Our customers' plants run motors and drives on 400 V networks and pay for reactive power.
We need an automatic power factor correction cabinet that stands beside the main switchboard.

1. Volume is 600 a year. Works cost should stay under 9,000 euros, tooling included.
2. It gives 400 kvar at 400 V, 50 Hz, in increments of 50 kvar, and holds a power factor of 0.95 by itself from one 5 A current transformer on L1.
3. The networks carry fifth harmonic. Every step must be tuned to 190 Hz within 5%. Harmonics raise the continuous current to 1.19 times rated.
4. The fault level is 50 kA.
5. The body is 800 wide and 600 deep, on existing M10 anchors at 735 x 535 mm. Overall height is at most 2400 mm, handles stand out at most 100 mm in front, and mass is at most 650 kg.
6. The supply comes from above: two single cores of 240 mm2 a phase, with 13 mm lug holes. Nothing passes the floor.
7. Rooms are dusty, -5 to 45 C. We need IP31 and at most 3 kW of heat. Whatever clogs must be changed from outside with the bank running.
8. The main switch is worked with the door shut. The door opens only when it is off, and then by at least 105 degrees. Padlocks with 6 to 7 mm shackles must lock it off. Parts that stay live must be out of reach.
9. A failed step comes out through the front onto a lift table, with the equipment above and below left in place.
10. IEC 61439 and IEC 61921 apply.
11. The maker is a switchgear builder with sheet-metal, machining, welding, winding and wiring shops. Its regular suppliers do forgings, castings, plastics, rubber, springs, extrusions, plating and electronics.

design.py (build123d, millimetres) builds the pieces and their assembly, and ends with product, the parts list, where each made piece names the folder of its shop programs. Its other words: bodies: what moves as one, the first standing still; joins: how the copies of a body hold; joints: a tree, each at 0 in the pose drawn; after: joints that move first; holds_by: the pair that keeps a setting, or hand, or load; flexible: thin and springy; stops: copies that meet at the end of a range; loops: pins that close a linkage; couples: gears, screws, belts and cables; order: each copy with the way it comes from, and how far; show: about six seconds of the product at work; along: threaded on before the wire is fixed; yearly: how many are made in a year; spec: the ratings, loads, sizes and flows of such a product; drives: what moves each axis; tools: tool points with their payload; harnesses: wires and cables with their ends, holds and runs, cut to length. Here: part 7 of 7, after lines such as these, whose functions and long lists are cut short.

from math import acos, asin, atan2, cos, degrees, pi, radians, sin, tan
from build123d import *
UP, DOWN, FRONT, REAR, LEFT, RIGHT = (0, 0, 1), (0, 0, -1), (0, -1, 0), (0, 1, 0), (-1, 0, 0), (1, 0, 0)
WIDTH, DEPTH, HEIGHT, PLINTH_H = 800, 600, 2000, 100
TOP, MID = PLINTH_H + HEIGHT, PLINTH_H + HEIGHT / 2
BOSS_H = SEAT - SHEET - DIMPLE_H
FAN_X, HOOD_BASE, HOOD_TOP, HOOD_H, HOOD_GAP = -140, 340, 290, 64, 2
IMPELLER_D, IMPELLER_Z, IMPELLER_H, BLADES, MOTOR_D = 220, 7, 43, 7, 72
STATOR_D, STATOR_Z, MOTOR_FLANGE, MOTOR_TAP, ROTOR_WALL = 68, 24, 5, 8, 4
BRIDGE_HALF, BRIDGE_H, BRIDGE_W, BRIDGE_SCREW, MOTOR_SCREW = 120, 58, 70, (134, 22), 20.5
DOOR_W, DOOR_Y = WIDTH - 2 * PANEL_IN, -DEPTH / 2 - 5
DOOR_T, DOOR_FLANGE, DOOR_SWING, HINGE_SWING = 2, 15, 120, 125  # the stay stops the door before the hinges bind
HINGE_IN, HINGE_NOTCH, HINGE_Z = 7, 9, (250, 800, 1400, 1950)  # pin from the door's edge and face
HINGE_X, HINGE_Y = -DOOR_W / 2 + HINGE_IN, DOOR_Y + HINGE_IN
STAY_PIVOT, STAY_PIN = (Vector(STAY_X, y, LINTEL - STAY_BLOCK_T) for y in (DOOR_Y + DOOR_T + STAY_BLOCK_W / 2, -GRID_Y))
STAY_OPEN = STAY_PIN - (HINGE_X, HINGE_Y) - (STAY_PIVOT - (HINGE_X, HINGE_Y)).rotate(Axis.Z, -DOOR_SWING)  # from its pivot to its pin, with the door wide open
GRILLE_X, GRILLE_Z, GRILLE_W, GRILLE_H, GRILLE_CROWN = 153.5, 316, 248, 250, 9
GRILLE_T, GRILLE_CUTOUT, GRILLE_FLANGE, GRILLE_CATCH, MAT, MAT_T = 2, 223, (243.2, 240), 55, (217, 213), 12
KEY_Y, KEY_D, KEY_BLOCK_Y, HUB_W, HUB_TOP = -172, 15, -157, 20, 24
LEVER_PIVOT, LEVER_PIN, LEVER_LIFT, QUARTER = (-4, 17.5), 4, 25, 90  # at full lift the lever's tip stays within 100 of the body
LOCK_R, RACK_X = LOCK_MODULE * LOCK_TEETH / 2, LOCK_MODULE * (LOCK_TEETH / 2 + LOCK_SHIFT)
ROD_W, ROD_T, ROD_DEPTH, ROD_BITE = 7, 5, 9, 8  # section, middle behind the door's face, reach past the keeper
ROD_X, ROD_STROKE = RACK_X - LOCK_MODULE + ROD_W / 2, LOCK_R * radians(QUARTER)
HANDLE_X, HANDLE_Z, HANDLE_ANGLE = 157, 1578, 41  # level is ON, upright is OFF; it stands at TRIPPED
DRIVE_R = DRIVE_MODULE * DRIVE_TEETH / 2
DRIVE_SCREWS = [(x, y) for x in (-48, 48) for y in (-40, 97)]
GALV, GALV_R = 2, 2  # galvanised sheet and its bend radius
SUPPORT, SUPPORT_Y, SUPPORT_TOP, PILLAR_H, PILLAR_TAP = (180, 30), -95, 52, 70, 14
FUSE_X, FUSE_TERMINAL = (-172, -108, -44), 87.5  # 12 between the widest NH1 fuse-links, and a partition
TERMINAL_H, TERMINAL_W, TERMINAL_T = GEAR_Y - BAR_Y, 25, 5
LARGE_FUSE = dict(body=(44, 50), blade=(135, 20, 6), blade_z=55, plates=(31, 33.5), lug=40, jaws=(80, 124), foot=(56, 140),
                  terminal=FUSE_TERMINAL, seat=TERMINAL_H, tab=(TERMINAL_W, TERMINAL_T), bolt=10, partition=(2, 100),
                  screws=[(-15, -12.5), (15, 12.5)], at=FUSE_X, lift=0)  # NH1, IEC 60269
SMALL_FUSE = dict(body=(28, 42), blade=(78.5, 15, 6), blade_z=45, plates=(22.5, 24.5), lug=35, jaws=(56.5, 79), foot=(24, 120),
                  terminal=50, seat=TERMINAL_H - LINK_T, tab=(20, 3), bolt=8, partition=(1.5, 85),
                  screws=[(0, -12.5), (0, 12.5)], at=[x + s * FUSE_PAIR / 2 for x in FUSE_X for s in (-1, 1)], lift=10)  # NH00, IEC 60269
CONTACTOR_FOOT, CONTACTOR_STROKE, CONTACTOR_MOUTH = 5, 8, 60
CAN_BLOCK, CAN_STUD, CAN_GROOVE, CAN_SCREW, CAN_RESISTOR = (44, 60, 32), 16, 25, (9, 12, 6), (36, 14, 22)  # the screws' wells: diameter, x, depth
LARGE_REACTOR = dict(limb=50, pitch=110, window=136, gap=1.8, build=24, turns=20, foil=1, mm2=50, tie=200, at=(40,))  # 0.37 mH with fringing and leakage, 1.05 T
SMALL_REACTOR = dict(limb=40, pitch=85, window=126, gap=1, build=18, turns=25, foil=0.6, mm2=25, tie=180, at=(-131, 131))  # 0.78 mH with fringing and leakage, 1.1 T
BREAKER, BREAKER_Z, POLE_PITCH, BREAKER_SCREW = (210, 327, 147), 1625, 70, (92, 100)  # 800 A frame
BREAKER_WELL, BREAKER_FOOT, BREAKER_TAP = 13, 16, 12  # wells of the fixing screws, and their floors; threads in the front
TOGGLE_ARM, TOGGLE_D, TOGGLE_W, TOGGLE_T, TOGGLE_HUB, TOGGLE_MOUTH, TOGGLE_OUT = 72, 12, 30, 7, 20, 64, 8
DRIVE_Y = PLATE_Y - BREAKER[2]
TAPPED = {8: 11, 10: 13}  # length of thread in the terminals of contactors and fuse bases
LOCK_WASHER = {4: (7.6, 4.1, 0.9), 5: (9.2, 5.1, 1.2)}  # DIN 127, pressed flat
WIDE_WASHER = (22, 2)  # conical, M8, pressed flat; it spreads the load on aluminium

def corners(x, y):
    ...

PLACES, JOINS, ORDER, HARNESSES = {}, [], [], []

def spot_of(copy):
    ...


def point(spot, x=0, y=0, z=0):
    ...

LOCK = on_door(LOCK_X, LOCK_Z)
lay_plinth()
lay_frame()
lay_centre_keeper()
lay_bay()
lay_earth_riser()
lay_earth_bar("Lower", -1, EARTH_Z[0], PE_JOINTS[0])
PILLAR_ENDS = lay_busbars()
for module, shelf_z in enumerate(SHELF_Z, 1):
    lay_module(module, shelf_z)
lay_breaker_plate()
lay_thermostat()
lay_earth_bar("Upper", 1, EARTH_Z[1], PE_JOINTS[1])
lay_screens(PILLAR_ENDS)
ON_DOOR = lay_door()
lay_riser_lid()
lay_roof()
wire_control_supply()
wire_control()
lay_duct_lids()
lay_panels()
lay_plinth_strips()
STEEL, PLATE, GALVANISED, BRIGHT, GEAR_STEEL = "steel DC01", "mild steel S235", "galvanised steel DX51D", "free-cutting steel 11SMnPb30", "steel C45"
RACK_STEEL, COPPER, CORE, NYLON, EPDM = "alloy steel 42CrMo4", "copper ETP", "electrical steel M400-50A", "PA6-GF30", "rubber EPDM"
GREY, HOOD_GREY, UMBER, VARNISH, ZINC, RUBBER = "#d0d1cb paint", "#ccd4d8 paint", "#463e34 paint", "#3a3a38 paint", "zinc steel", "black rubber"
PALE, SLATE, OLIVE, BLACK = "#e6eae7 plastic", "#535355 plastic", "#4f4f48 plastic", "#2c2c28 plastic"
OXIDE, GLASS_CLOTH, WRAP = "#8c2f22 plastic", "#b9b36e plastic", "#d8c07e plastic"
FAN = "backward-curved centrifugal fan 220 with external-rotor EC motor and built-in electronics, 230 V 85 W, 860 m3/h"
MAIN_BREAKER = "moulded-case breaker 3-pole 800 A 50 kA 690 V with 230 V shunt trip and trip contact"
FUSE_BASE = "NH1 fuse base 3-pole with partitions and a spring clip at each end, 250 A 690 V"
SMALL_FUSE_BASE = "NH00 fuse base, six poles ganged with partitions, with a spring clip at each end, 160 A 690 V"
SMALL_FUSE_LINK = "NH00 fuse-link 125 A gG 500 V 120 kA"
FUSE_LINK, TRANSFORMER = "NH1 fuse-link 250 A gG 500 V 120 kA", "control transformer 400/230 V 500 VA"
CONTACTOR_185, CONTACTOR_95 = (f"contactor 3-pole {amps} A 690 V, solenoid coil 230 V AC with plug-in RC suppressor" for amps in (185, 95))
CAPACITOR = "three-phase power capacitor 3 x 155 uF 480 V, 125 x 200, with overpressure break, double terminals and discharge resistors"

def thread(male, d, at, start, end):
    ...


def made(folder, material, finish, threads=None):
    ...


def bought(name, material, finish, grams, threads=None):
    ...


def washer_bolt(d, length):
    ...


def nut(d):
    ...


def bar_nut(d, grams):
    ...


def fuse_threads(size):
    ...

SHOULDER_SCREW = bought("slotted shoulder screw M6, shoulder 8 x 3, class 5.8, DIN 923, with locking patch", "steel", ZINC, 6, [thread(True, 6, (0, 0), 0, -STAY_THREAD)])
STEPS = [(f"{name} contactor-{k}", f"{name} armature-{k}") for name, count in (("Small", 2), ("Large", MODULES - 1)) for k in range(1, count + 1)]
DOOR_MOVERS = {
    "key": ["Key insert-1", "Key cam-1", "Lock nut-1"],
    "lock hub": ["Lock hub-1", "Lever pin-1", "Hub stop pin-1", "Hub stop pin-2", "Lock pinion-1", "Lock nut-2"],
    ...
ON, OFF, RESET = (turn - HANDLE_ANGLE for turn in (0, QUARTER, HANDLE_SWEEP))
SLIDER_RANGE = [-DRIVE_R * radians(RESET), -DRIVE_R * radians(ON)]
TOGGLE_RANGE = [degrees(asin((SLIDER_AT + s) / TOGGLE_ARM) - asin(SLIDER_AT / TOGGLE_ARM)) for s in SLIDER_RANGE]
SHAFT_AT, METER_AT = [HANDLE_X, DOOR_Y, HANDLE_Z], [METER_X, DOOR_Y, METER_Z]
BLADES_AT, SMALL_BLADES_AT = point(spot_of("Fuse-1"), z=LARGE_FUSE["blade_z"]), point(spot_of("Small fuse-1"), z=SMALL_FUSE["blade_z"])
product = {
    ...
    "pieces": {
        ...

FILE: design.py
        "Large limb": made("large_limb", CORE, VARNISH),
        "Large gap plate": made("large_gap_plate", "GPO-3 laminate", OXIDE),
        "Large former": made("large_former", "insulation winding", GLASS_CLOTH),
        "Large coil": made("large_coil", "aluminium winding", WRAP),
        "Large yoke clamp": made("large_yoke_clamp", GALVANISED, ZINC),
        "Small yoke": made("small_yoke", CORE, VARNISH),
        "Small limb": made("small_limb", CORE, VARNISH),
        "Small gap plate": made("small_gap_plate", "GPO-3 laminate", OXIDE),
        "Small former": made("small_former", "insulation winding", GLASS_CLOTH),
        "Small coil": made("small_coil", "aluminium winding", WRAP),
        "Small yoke clamp": made("small_yoke_clamp", GALVANISED, ZINC),
        "Coil flag": made("coil_flag", "aluminium 1350", "tin"),
        "Large start flag": made("large_start_flag", "aluminium 1350", "tin"),
        "Small start flag": made("small_start_flag", "aluminium 1350", "tin"),
        "Phase barrier": made("phase_barrier", "GPO-3 laminate", OXIDE),
        "Thermostat bracket": made("thermostat_bracket", GALVANISED, ZINC),
        "Shaft hasp": made("shaft_hasp", GALVANISED, ZINC),
        "Hasp staple": made("hasp_staple", GALVANISED, ZINC),
        "Centre latch": made("centre_latch", PLATE, ZINC),
        "Centre keeper": made("centre_keeper", PLATE, ZINC),
        "Door baffle": made("door_baffle", STEEL, GREY),
        "Long roof seal": made("long_roof_seal", EPDM, RUBBER),
        "Short roof seal": made("short_roof_seal", EPDM, RUBBER),
        "Fan motor": bought(FAN, "aluminium", "black paint", 900, [thread(False, 4, p, BRIDGE_H - GALV, BRIDGE_H - GALV - MOTOR_TAP) for p in corners(MOTOR_SCREW, MOTOR_SCREW)]),
        "Fan impeller": bought(FAN, NYLON, BLACK, 450),
        "Inlet ring": bought("inlet ring for a 220 impeller", GALVANISED, ZINC, 130),
        "Fan guard": bought("wire finger guard 200", "steel", ZINC, 200),
        "Grommet": bought("rubber strain-relief grommet for a 10 mm hole, bore 5", EPDM, RUBBER, 0.5),
        "Strip grommet": bought("rubber ball-stud grommet for a 10 mm hole in 2.5 mm sheet, bore 5", EPDM, RUBBER, 0.6),
        "Hole plug": bought("rubber blanking plug for a 5.5 mm hole in 1.5 mm sheet", EPDM, RUBBER, 0.3),
        "Display": bought("graphic LCD 128 x 64 with green backlight, 3.3 V 0.1 W", "glass", "#b4dfa4 plastic", 25),
        "Main breaker": bought(MAIN_BREAKER, "BMC", "dark grey plastic", 11500,
                               [thread(False, 5, (x, y + HANDLE_Z - BREAKER_Z), BREAKER[2], BREAKER[2] - BREAKER_TAP) for x, y in DRIVE_SCREWS]),
        "Breaker toggle": bought(MAIN_BREAKER, NYLON, BLACK, 40),
        "Breaker terminal": bought(MAIN_BREAKER, "silver-plated copper", "silver", 245),
        "Fuse base": bought(FUSE_BASE, "BMC with silver-plated contacts", "light grey plastic", 470, fuse_threads(LARGE_FUSE)),
        "Fuse partition": bought(FUSE_BASE, "PA6-GF30 V0", "light grey plastic", 45),
        "Fuse": bought(FUSE_LINK, "steatite", "white plastic", 240),
        "Fuse blade": bought(FUSE_LINK, "silver-plated copper", "silver", 160),
        "Small fuse base": bought(SMALL_FUSE_BASE, "BMC with silver-plated contacts", "light grey plastic", 140, fuse_threads(SMALL_FUSE)),
        "Small fuse partition": bought(SMALL_FUSE_BASE, "PA6-GF30 V0", "light grey plastic", 27),
        "Small fuse": bought(SMALL_FUSE_LINK, "steatite", "white plastic", 100),
        "Small fuse blade": bought(SMALL_FUSE_LINK, "silver-plated copper", "silver", 70),
        "Large contactor": bought(CONTACTOR_185, "BMC", "light grey plastic", 2500),
        "Large armature": bought(CONTACTOR_185, "steel", BLACK, 150),
        "Contactor terminal": bought(CONTACTOR_185, "silver-plated copper", "silver", 42, [thread(False, 8, (0, FUSE_TERMINAL), TERMINAL_H, TERMINAL_H - TAPPED[8])]),
        "Small contactor": bought(CONTACTOR_95, "PA6-GF30 V0", "light grey plastic", 1150),
        "Small armature": bought(CONTACTOR_95, "steel", BLACK, 150),
        "Capacitor": bought(CAPACITOR, "aluminium filled with film and resin", "aluminium", 2700, [thread(True, 12, (0, 0), 0, -CAN_STUD)]),
        "Capacitor terminal": bought(CAPACITOR, "PA6-GF30 V0", BLACK, 180),
        "Thermal switch": bought("bimetal thermal switch in a 3 kV sleeve, opens at 135 C, 250 V 6.3 A", "steel", "white plastic", 4),
        "Yoke sleeve": bought("spiral-wound aramid insulating tube 8.1 x 8.8 x 97.5, class H", "aramid paper", WRAP, 0.8),
        "Yoke washer": bought("glass-epoxy insulating washer 9 x 20 x 2, class H", "glass-epoxy laminate", GLASS_CLOTH, 1),
        "Angled lug": bought("angled crimp cable lug 25 mm2 M8", "copper", "tin", 22),
        "Twin lug": bought("twin crimp cable lug 2 x 25 mm2 M8", "copper", "tin", 28),
        "Large lug": bought("crimp cable lug 50 mm2 M8", "copper", "tin", 25),
        "Small lug": bought("crimp cable lug 25 mm2 M8", "copper", "tin", 18),
        "Control transformer": bought(TRANSFORMER, CORE, VARNISH, 5600),
        "Transformer winding": bought(TRANSFORMER, "enamelled copper wire on a bobbin", WRAP, 1800),
        "Transformer terminal": bought(TRANSFORMER, "PA6-GF30 V0", "grey plastic", 35),
        "DIN rail": bought("DIN rail 35 x 7.5, 210 long", GALVANISED, ZINC, 65),
        "Short DIN rail": bought("DIN rail 35 x 7.5, 100 long", GALVANISED, ZINC, 31),
        "End stop": bought("clip-on end stop for a 35 mm rail", "PA6", "grey plastic", 9),
        "Control fuse holder": bought("clip-on fuse holder 2-pole with fuses 10x38, 2 A aM 500 V", "PA6-GF30 V0", "light grey plastic", 120),
        "Control breaker": bought("clip-on circuit breaker 2-pole C2 400 V", "PA6-GF30 V0", "light grey plastic", 135),
        "Thermostat": bought("clip-on twin cabinet thermostat, closes at 35 C and at 60 C, 250 V 10 A", "PA6-GF30 V0", "light grey plastic", 90),
        "Current terminal": bought("clip-on test terminal 2-way with shorting link 6 mm2 41 A", "PA6-GF30 V0", "grey plastic", 50),
        "Fan terminal": bought("clip-on rail terminal 3-way 2.5 mm2 24 A with earthing foot", "PA6-GF30 V0", "grey plastic", 28),
        "Signal terminal": bought("clip-on rail terminal 2-way 4 mm2 32 A", "PA6-GF30 V0", "grey plastic", 18),
        "Neutral terminal": bought("clip-on rail terminal 4-way, bridged, 2.5 mm2 24 A", "PA6-GF30 V0", "blue plastic", 32),
        "Module socket": bought("pluggable terminal block 3-way 5.08 with screw feet, 320 V 12 A", "PA6-GF30 V0", "green plastic", 9),
        "Control duct": bought("slotted wiring duct 40 x 60", "PVC", "grey plastic", 60),
        "Control duct lid": bought("slotted wiring duct 40 x 60", "PVC", "grey plastic", 20),
        "Riser duct": bought("slotted wiring duct 25 x 40", "PVC", "grey plastic", 240),
        "Riser duct lid": bought("slotted wiring duct 25 x 40", "PVC", "grey plastic", 95),
        "Panel boss": bought("tapped weld stud M6, 10 x 11, ISO 13918 IT", PLATE, GREY, 4, [thread(False, 6, (0, 0), BOSS_H, 0)]),
        "Guide stud": bought("weld stud M5 x 10, ISO 13918 PT, steel 4.8, copper plated", PLATE, "copper plated steel", 1.5, [thread(True, 5, (0, 0), 2, 10)]),
        "Earth stud": bought("earthing weld stud M6 x 12 with 14 mm flange, steel 4.8, copper plated", PLATE, "copper plated steel", 4.3, [thread(True, 6, (0, 0), 2, 12)]),
        "Gland plate stud": {"bought": "STUD M5x12", "finish": GREY},
        "Gland earth stud": {"bought": "STUD M6x16"},
        "Gland stop washer": {"bought": "ISO7089 M5"},
        "Strip stud": bought("weld stud with ball end, body 8 x 16.5, ball 6.4", PLATE, UMBER, 8.5),
        "Screen nut": {"bought": "CLINCH M5"},
        "Breaker nut": {"bought": "CLINCH M6"},
        "Busbar nut": bar_nut(10, 10),
        "Pad nut": bar_nut(12, 17),
        "Screen pillar": bought("insulating hexagon standoff M6 x 70 with a brass insert at each end", NYLON, BLACK, 14,
                                [thread(False, 6, (0, 0), 0, PILLAR_TAP), thread(False, 6, (0, 0), PILLAR_H, PILLAR_H - PILLAR_TAP)]),
        "Hinge pin": bought("clevis pin with head 5 x 60, ISO 2341 A", "steel", ZINC, 9.5),
        "Lever pin": bought("grooved pin 4 x 28, grooved in its middle third, ISO 8742", "steel", ZINC, 2.7),
        "Hub stop pin": bought("grooved pin 4 x 10, grooved over half its length, ISO 8741", "steel", ZINC, 1),
        "Shaft pin": bought("slotted spring pin ISO 8752 4 x 35, heavy duty, 11.24 kN", "spring steel", "oiled spring steel", 2.1),
        "Key seal": {"bought": "ORING 12x2"},
        "Spindle seal": {"bought": "ORING 16x2.5"},
        "Stay screw": SHOULDER_SCREW,
        "Tray shoulder screw": SHOULDER_SCREW,
        "Motor washer": bought("spring lock washer M4, DIN 127 B, 4.1 x 7.6 x 0.9", "spring steel", ZINC, 0.2),
        "Pad comb washer": {"bought": "ISO7089 M8"},
        "Panel screw": {"bought": "ISO7380 M6x10"},
        "Motor screw": {"bought": "ISO7380 M4x8"},
        "Latch screw": {"bought": "ISO4017 M4x8"},
        "Pillar screw": {"bought": "ISO7045 M6x12"},
        "Breaker screw": {"bought": "ISO7045 M6x25"},
        "Drive screw": {"bought": "ISO7045 M5x16"},
        "Hinge screw": bought("pan head screw M5 x 8 with captive spring lock washer, DIN 6900-3", "steel", ZINC, 3, [thread(True, 5, (0, 0), 0, LOCK_WASHER[5][2] - 8)]),
        "Screen screw": {"bought": "ISO7045 M5x10"},
        "Module screw": {"bought": "ISO7045 M5x10"},
        "Stay block screw": {"bought": "TAPPING 5.5x19"},
        "Rail screw": {"bought": "TAPPING 5.5x13"},
        "Earth bar screw": {"bought": "TAPPING 5.5x16"},
        "Duct screw": {"bought": "TAPPING 3.9x9.5"},
        "Bracket screw": {"bought": "TAPPING 5.5x13"},
        "Fuse base screw": {"bought": "TAPPING 5.5x16"},
        "Contactor screw": {"bought": "TAPPING 4.8x13"},
        "Tray screw": {"bought": "TAPPING 5.5x13"},
        "Plate screw": {"bought": "TAPPING 4.8x9.5"},
        "Socket screw": {"bought": "TAPPING 2.9x9.5"},
        "Controller screw": {"bought": "TAPPING 2.9x13"},
        "Clamp screw": {"bought": "TAPPING 2.9x9.5"},
        "Handle plate screw": {"bought": "TAPPING 3.9x13"},
        "Lock screw": {"bought": "TAPPING 3.9x13"},
        "Keeper screw": {"bought": "TAPPING 5.5x13"},
        "Inlet screw": {"bought": "TAPPING 3.9x9.5"},
        "Fan screw": {"bought": "TAPPING 4.8x9.5"},
        "Plinth bolt": {"bought": "ISO4017 M12x25"},
        "Support bolt": {"bought": "ISO4017 M6x75"},
        "Comb bolt": {"bought": "ISO4017 M6x70"},
        "Pad comb bolt": {"bought": "ISO4017 M8x40"},
        "Yoke bolt": {"bought": "ISO4017 M8x110"},
        "Small tie bolt": washer_bolt(6, SMALL_REACTOR["tie"]),
        "Large tie bolt": washer_bolt(6, LARGE_REACTOR["tie"]),
        "Reactor bolt": {"bought": "ISO4017 M8x16"},
        "Lug bolt": washer_bolt(8, 20),
        "Contactor bolt": washer_bolt(8, 16),
        "Fuse bolt": washer_bolt(10, 16),
        "Small fuse bolt": washer_bolt(8, 16),
        "Fork bolt": washer_bolt(10, 25),
        "Tap bolt": washer_bolt(10, 30),
        "Bar bolt": washer_bolt(12, 35),
        "Long bar bolt": washer_bolt(12, 75),
        "Cable bolt": washer_bolt(12, 40),
        "Grip bolt": washer_bolt(6, 10),
        "Sense screw": washer_bolt(6, 10),
        "Earth screw": washer_bolt(6, 10),
        "Bond bolt": washer_bolt(8, 20),
        "Yoke nut": nut(8),
        "Tie nut": nut(6),
        "Comb nut": nut(6),
        "Tray nut": nut(6),
        "Support nut": nut(6),
        "Pad comb nut": nut(8),
        "Lug nut": bought("hexagon nut M8, class 8, with captive conical spring washer 22 x 2", "steel, class 8", ZINC, 11, [thread(False, 8, (0, 0), WIDE_WASHER[1], WIDE_WASHER[1] + 8)]),
        "Reactor nut": nut(8),
        "Capacitor nut": nut(12),
        "Tap nut": nut(10),
        "Bar nut": nut(12),
        "Lock nut": nut(5),
        "Guide nut": nut(5),
        "Module nut": nut(5),
        "Gland plate nut": nut(5),
        "Earth nut": nut(6),
        "Bond nut": nut(8),
    },
    "bodies": {
        "frame": ["Upright-1"],
        "door": [copy for copy in ON_DOOR if not any(copy in body for body in DOOR_MOVERS.values())],
        **DOOR_MOVERS,
        "slider": ["Drive slider-1"], "toggle": ["Breaker toggle-1"], "impeller": ["Fan impeller-1"],
        **{f"armature {k}": [armature] for k, (_, armature) in enumerate(STEPS, 1)},
    },
    "joins": JOINS,
    "joints": [
        {"name": "door", "type": "hinge", "on": "frame", "moves": "door", "at": [HINGE_X, HINGE_Y, HINGE_Z[1]], "axis": DOWN, "range": [0, DOOR_SWING],
         "after": {"breaker handle": OFF, "key": QUARTER, "lever lift": LEVER_LIFT, "lever turn": QUARTER}},
        {"name": "stay", "type": "hinge", "on": "door", "moves": "stay", "at": list(STAY_PIVOT), "axis": UP, "range": [0, DOOR_SWING - STAY_OPEN.get_angle(Vector(REAR))]},
        {"name": "key", "type": "hinge", "on": "door", "moves": "key", "at": point(LOCK, 0, KEY_Y), "axis": FRONT, "range": [0, QUARTER],
         "holds_by": ["Key seal-1", "Key insert-1"]},
        {"name": "lever turn", "type": "hinge", "on": "door", "moves": "lock hub", "at": point(LOCK), "axis": REAR, "range": [0, QUARTER],
         "after": {"key": QUARTER, "lever lift": LEVER_LIFT}, "holds_by": "hand"},
        {"name": "lever lift", "type": "hinge", "on": "lock hub", "moves": "lock lever", "at": point(LOCK, 0, *LEVER_PIVOT), "axis": LEFT, "range": [0, LEVER_LIFT],
         "after": {"key": QUARTER}, "holds_by": "hand"},
        {"name": "upper rod", "type": "slide", "on": "door", "moves": "upper rod", "at": point(LOCK, ROD_X, 0, -ROD_DEPTH), "axis": DOWN, "range": [0, ROD_STROKE]},
        {"name": "lower rod", "type": "slide", "on": "door", "moves": "lower rod", "at": point(LOCK, -ROD_X, 0, -ROD_DEPTH), "axis": UP, "range": [0, ROD_STROKE]},
        {"name": "breaker handle", "type": "hinge", "on": "door", "moves": "breaker handle", "at": SHAFT_AT, "axis": FRONT, "range": [ON, RESET],
         "holds_by": ["Spindle seal-1", "Handle plate-1"]},
        {"name": "drive shaft", "type": "hinge", "on": "frame", "moves": "drive shaft", "at": [HANDLE_X, DRIVE_Y, HANDLE_Z], "axis": FRONT, "range": [ON, RESET]},
        {"name": "slider", "type": "slide", "on": "frame", "moves": "slider", "at": point(spot_of("Drive slider-1"), -DRIVE_R), "axis": UP, "range": SLIDER_RANGE},
        {"name": "toggle", "type": "hinge", "on": "frame", "moves": "toggle", "at": point(spot_of("Breaker toggle-1")), "axis": LEFT, "range": TOGGLE_RANGE,
         "holds_by": ["Breaker toggle-1", "Main breaker-1"]},
        {"name": "fan", "type": "hinge", "on": "frame", "moves": "impeller", "at": [FAN_X, 0, TOP + IMPELLER_H], "axis": DOWN},
        *[{"name": f"step {k}", "type": "slide", "on": "frame", "moves": f"armature {k}", "at": point(spot_of(armature)), "axis": REAR, "range": [0, CONTACTOR_STROKE]}
          for k, (_, armature) in enumerate(STEPS, 1)],
    ],

    "stops": [
        {"joint": "door", "at": DOOR_SWING, "between": ["Door stay-1", "Stay screw-2"]},
        {"joint": "lever lift", "at": LEVER_LIFT, "between": ["Lock lever-1", "Lock hub-1"]},
        *[{"joint": "key", "at": end, "between": ["Key insert-1", "Lock housing-1"]} for end in (0, QUARTER)],
        *[{"joint": "lever turn", "at": end, "between": ["Hub stop pin-1", "Lock housing-1"]} for end in (0, QUARTER)],
        *[{"joint": "breaker handle", "at": end, "between": ["Handle hub-1", "Handle plate-1"]} for end in (ON, RESET)],
    ],
    "couples": [
        {"follows": "upper rod", "drive": "lever turn", "ratio": radians(LOCK_R), "between": ["Upper lock rod-1", "Lock pinion-1"]},
        {"follows": "lower rod", "drive": "lever turn", "ratio": radians(LOCK_R), "between": ["Lower lock rod-1", "Lock pinion-1"]},
        {"follows": "drive shaft", "drive": "breaker handle", "ratio": 1, "between": ["Shaft pin-2", "Handle coupling-1"]},  # a cross pin in its slot, which part as the door opens
        {"follows": "slider", "drive": "drive shaft", "ratio": -radians(DRIVE_R), "between": ["Drive slider-1", "Drive pinion-1"]},
    ],
    "loops": [
        {"between": ["slider", "toggle"], "type": "slot", "at": point(spot_of("Breaker toggle-1"), z=TOGGLE_ARM), "axis": RIGHT, "along": REAR},
        {"between": ["stay", "frame"], "type": "slot", "at": list(STAY_PIN), "axis": UP, "along": REAR},
    ],
    "drives": [
        {"joint": "fan", "by": ["Fan motor-1", "Fan impeller-1"], "rated": 0.2, "peak": 0.3, "speed": 2600 * 6},
        *[{"joint": f"step {k}", "by": list(unit), "rated": 60, "peak": 120, "speed": 270} for k, unit in enumerate(STEPS, 1)],
    ],
    # Supplies: 400 V 3-phase, 577 A, from the network to the incoming pads, through the main breaker to the busbars.
    # Each step: its own fuses, contactor, reactor and capacitors; 100 kvar on 250 A and 50 mm2 (172 A), 50 kvar on 125 A and 25 mm2 (86 A).
    # Control supply: 400 V, 1.3 A at most, from the feeders L2 and L3 through the fuses QF1 to the 500 VA transformer and the controller's voltage input J2.
    # Control: 230 V, 1.3 A of the transformer's 2.2 (one pole earthed), through the 2 A breaker QF2 to the controller's J1 and the thermostat ST1, on 1 mm2.
    #   Steps 1 to 5: J1.3 to J1.7, plugs X1 to X4, thermal switches DR1 to DR5, coils KM1 to KM5 (0.1 or 0.22 A held, 3.5 A to pull in on 7 A relays, an RC across each), back to the neutral terminal XN.
    #   Fan: J1.9 or ST1's 35 C contact, terminal XV, cable 3 x 0.5 (0.4 A). Shunt trip of the main breaker QF: ST1's 60 C contact (0.2 A).
    # Earth: the customer's conductor on the upper earth bar; 200 mm2 of bolted copper from it to the breaker plate, the left rails (on which the trays are bolted),
    #   the busbar brackets and the lower bar, good for 8e8 A2s against 2e7 of an earth fault; 6 mm2 straps from the bars to the door, the roof and the three panels, 16 mm2 to the gland plate.
    # Customer's terminals XA: K-L current transformer (5 A, 2.5 mm2 to J3), 1-2 generator contact, 3-4 alarm, 5-6 trip contact.
    "harnesses": HARNESSES,
    "order": ORDER,
    "show": [
        {"move": {"breaker handle": RESET, "key": QUARTER}, "seconds": 0.6},
        {"move": {"breaker handle": OFF, "lever lift": LEVER_LIFT}, "seconds": 0.4},
        {"move": {"lever turn": QUARTER}, "seconds": 0.5},
        {"move": {"door": DOOR_SWING}, "seconds": 1.6},
        {"move": {"door": 0}, "seconds": 1.4},
        {"move": {"lever turn": 0}, "seconds": 0.4},
        {"move": {"lever lift": 0}, "seconds": 0.3},
        {"move": {"key": 0, "breaker handle": ON}, "seconds": 0.7},
        {"move": {"fan": 1440, **{f"step {k + 1}": CONTACTOR_STROKE for k in range(len(STEPS))}}, "seconds": 1, "steady": True},
    ],
    "spec": {
        "size": [WIDTH, None, TOP + HOOD_GAP + HOOD_H],
        "grams": 550000,
        "volts": 400, "amps": 577, "hz": 50, "ka": 50, "bil_kv": 8, "watts_lost": 2400, "cooling": "AF", "ip": 31,
        "mates": [["Fuse blade-1", "NH1 fuse", BLADES_AT, UP], ["Fuse base-1", "NH1 base", BLADES_AT, UP], ["DIN rail-1", "DIN rail"], ["Control breaker-1", "DIN foot"],
                  ["Small fuse blade-1", "NH00 fuse", SMALL_BLADES_AT, UP], ["Small fuse base-1", "NH00 base", SMALL_BLADES_AT, UP],
                  ["Controller bezel-1", "meter 144", METER_AT, REAR], ["Door-1", "cutout 144", METER_AT, FRONT],
                  *[[f"Cable bolt-{k}", "stud M12"] for k in (1, 2, 3)], ["Capacitor-1", "stud M12"]],
        "flows": [{"of": "air", "in": [GRILLE_X, DOOR_Y + 2 * MAT_T, GRILLE_Z], "out": [FAN_X + HOOD_TOP / 2, BRIDGE_W, TOP + HOOD_H / 2]}],  # from filter to hood, about 520 m3/h with clean mats
        "loads": [{"joint": "breaker handle", "newton_metres": 10}, {"joint": "lever turn", "newtons": 100}],
        "swap": {"pull": FRONT, "grip": "Fuse-1", "release": "door", "live": False, "tools": True},
    },
}
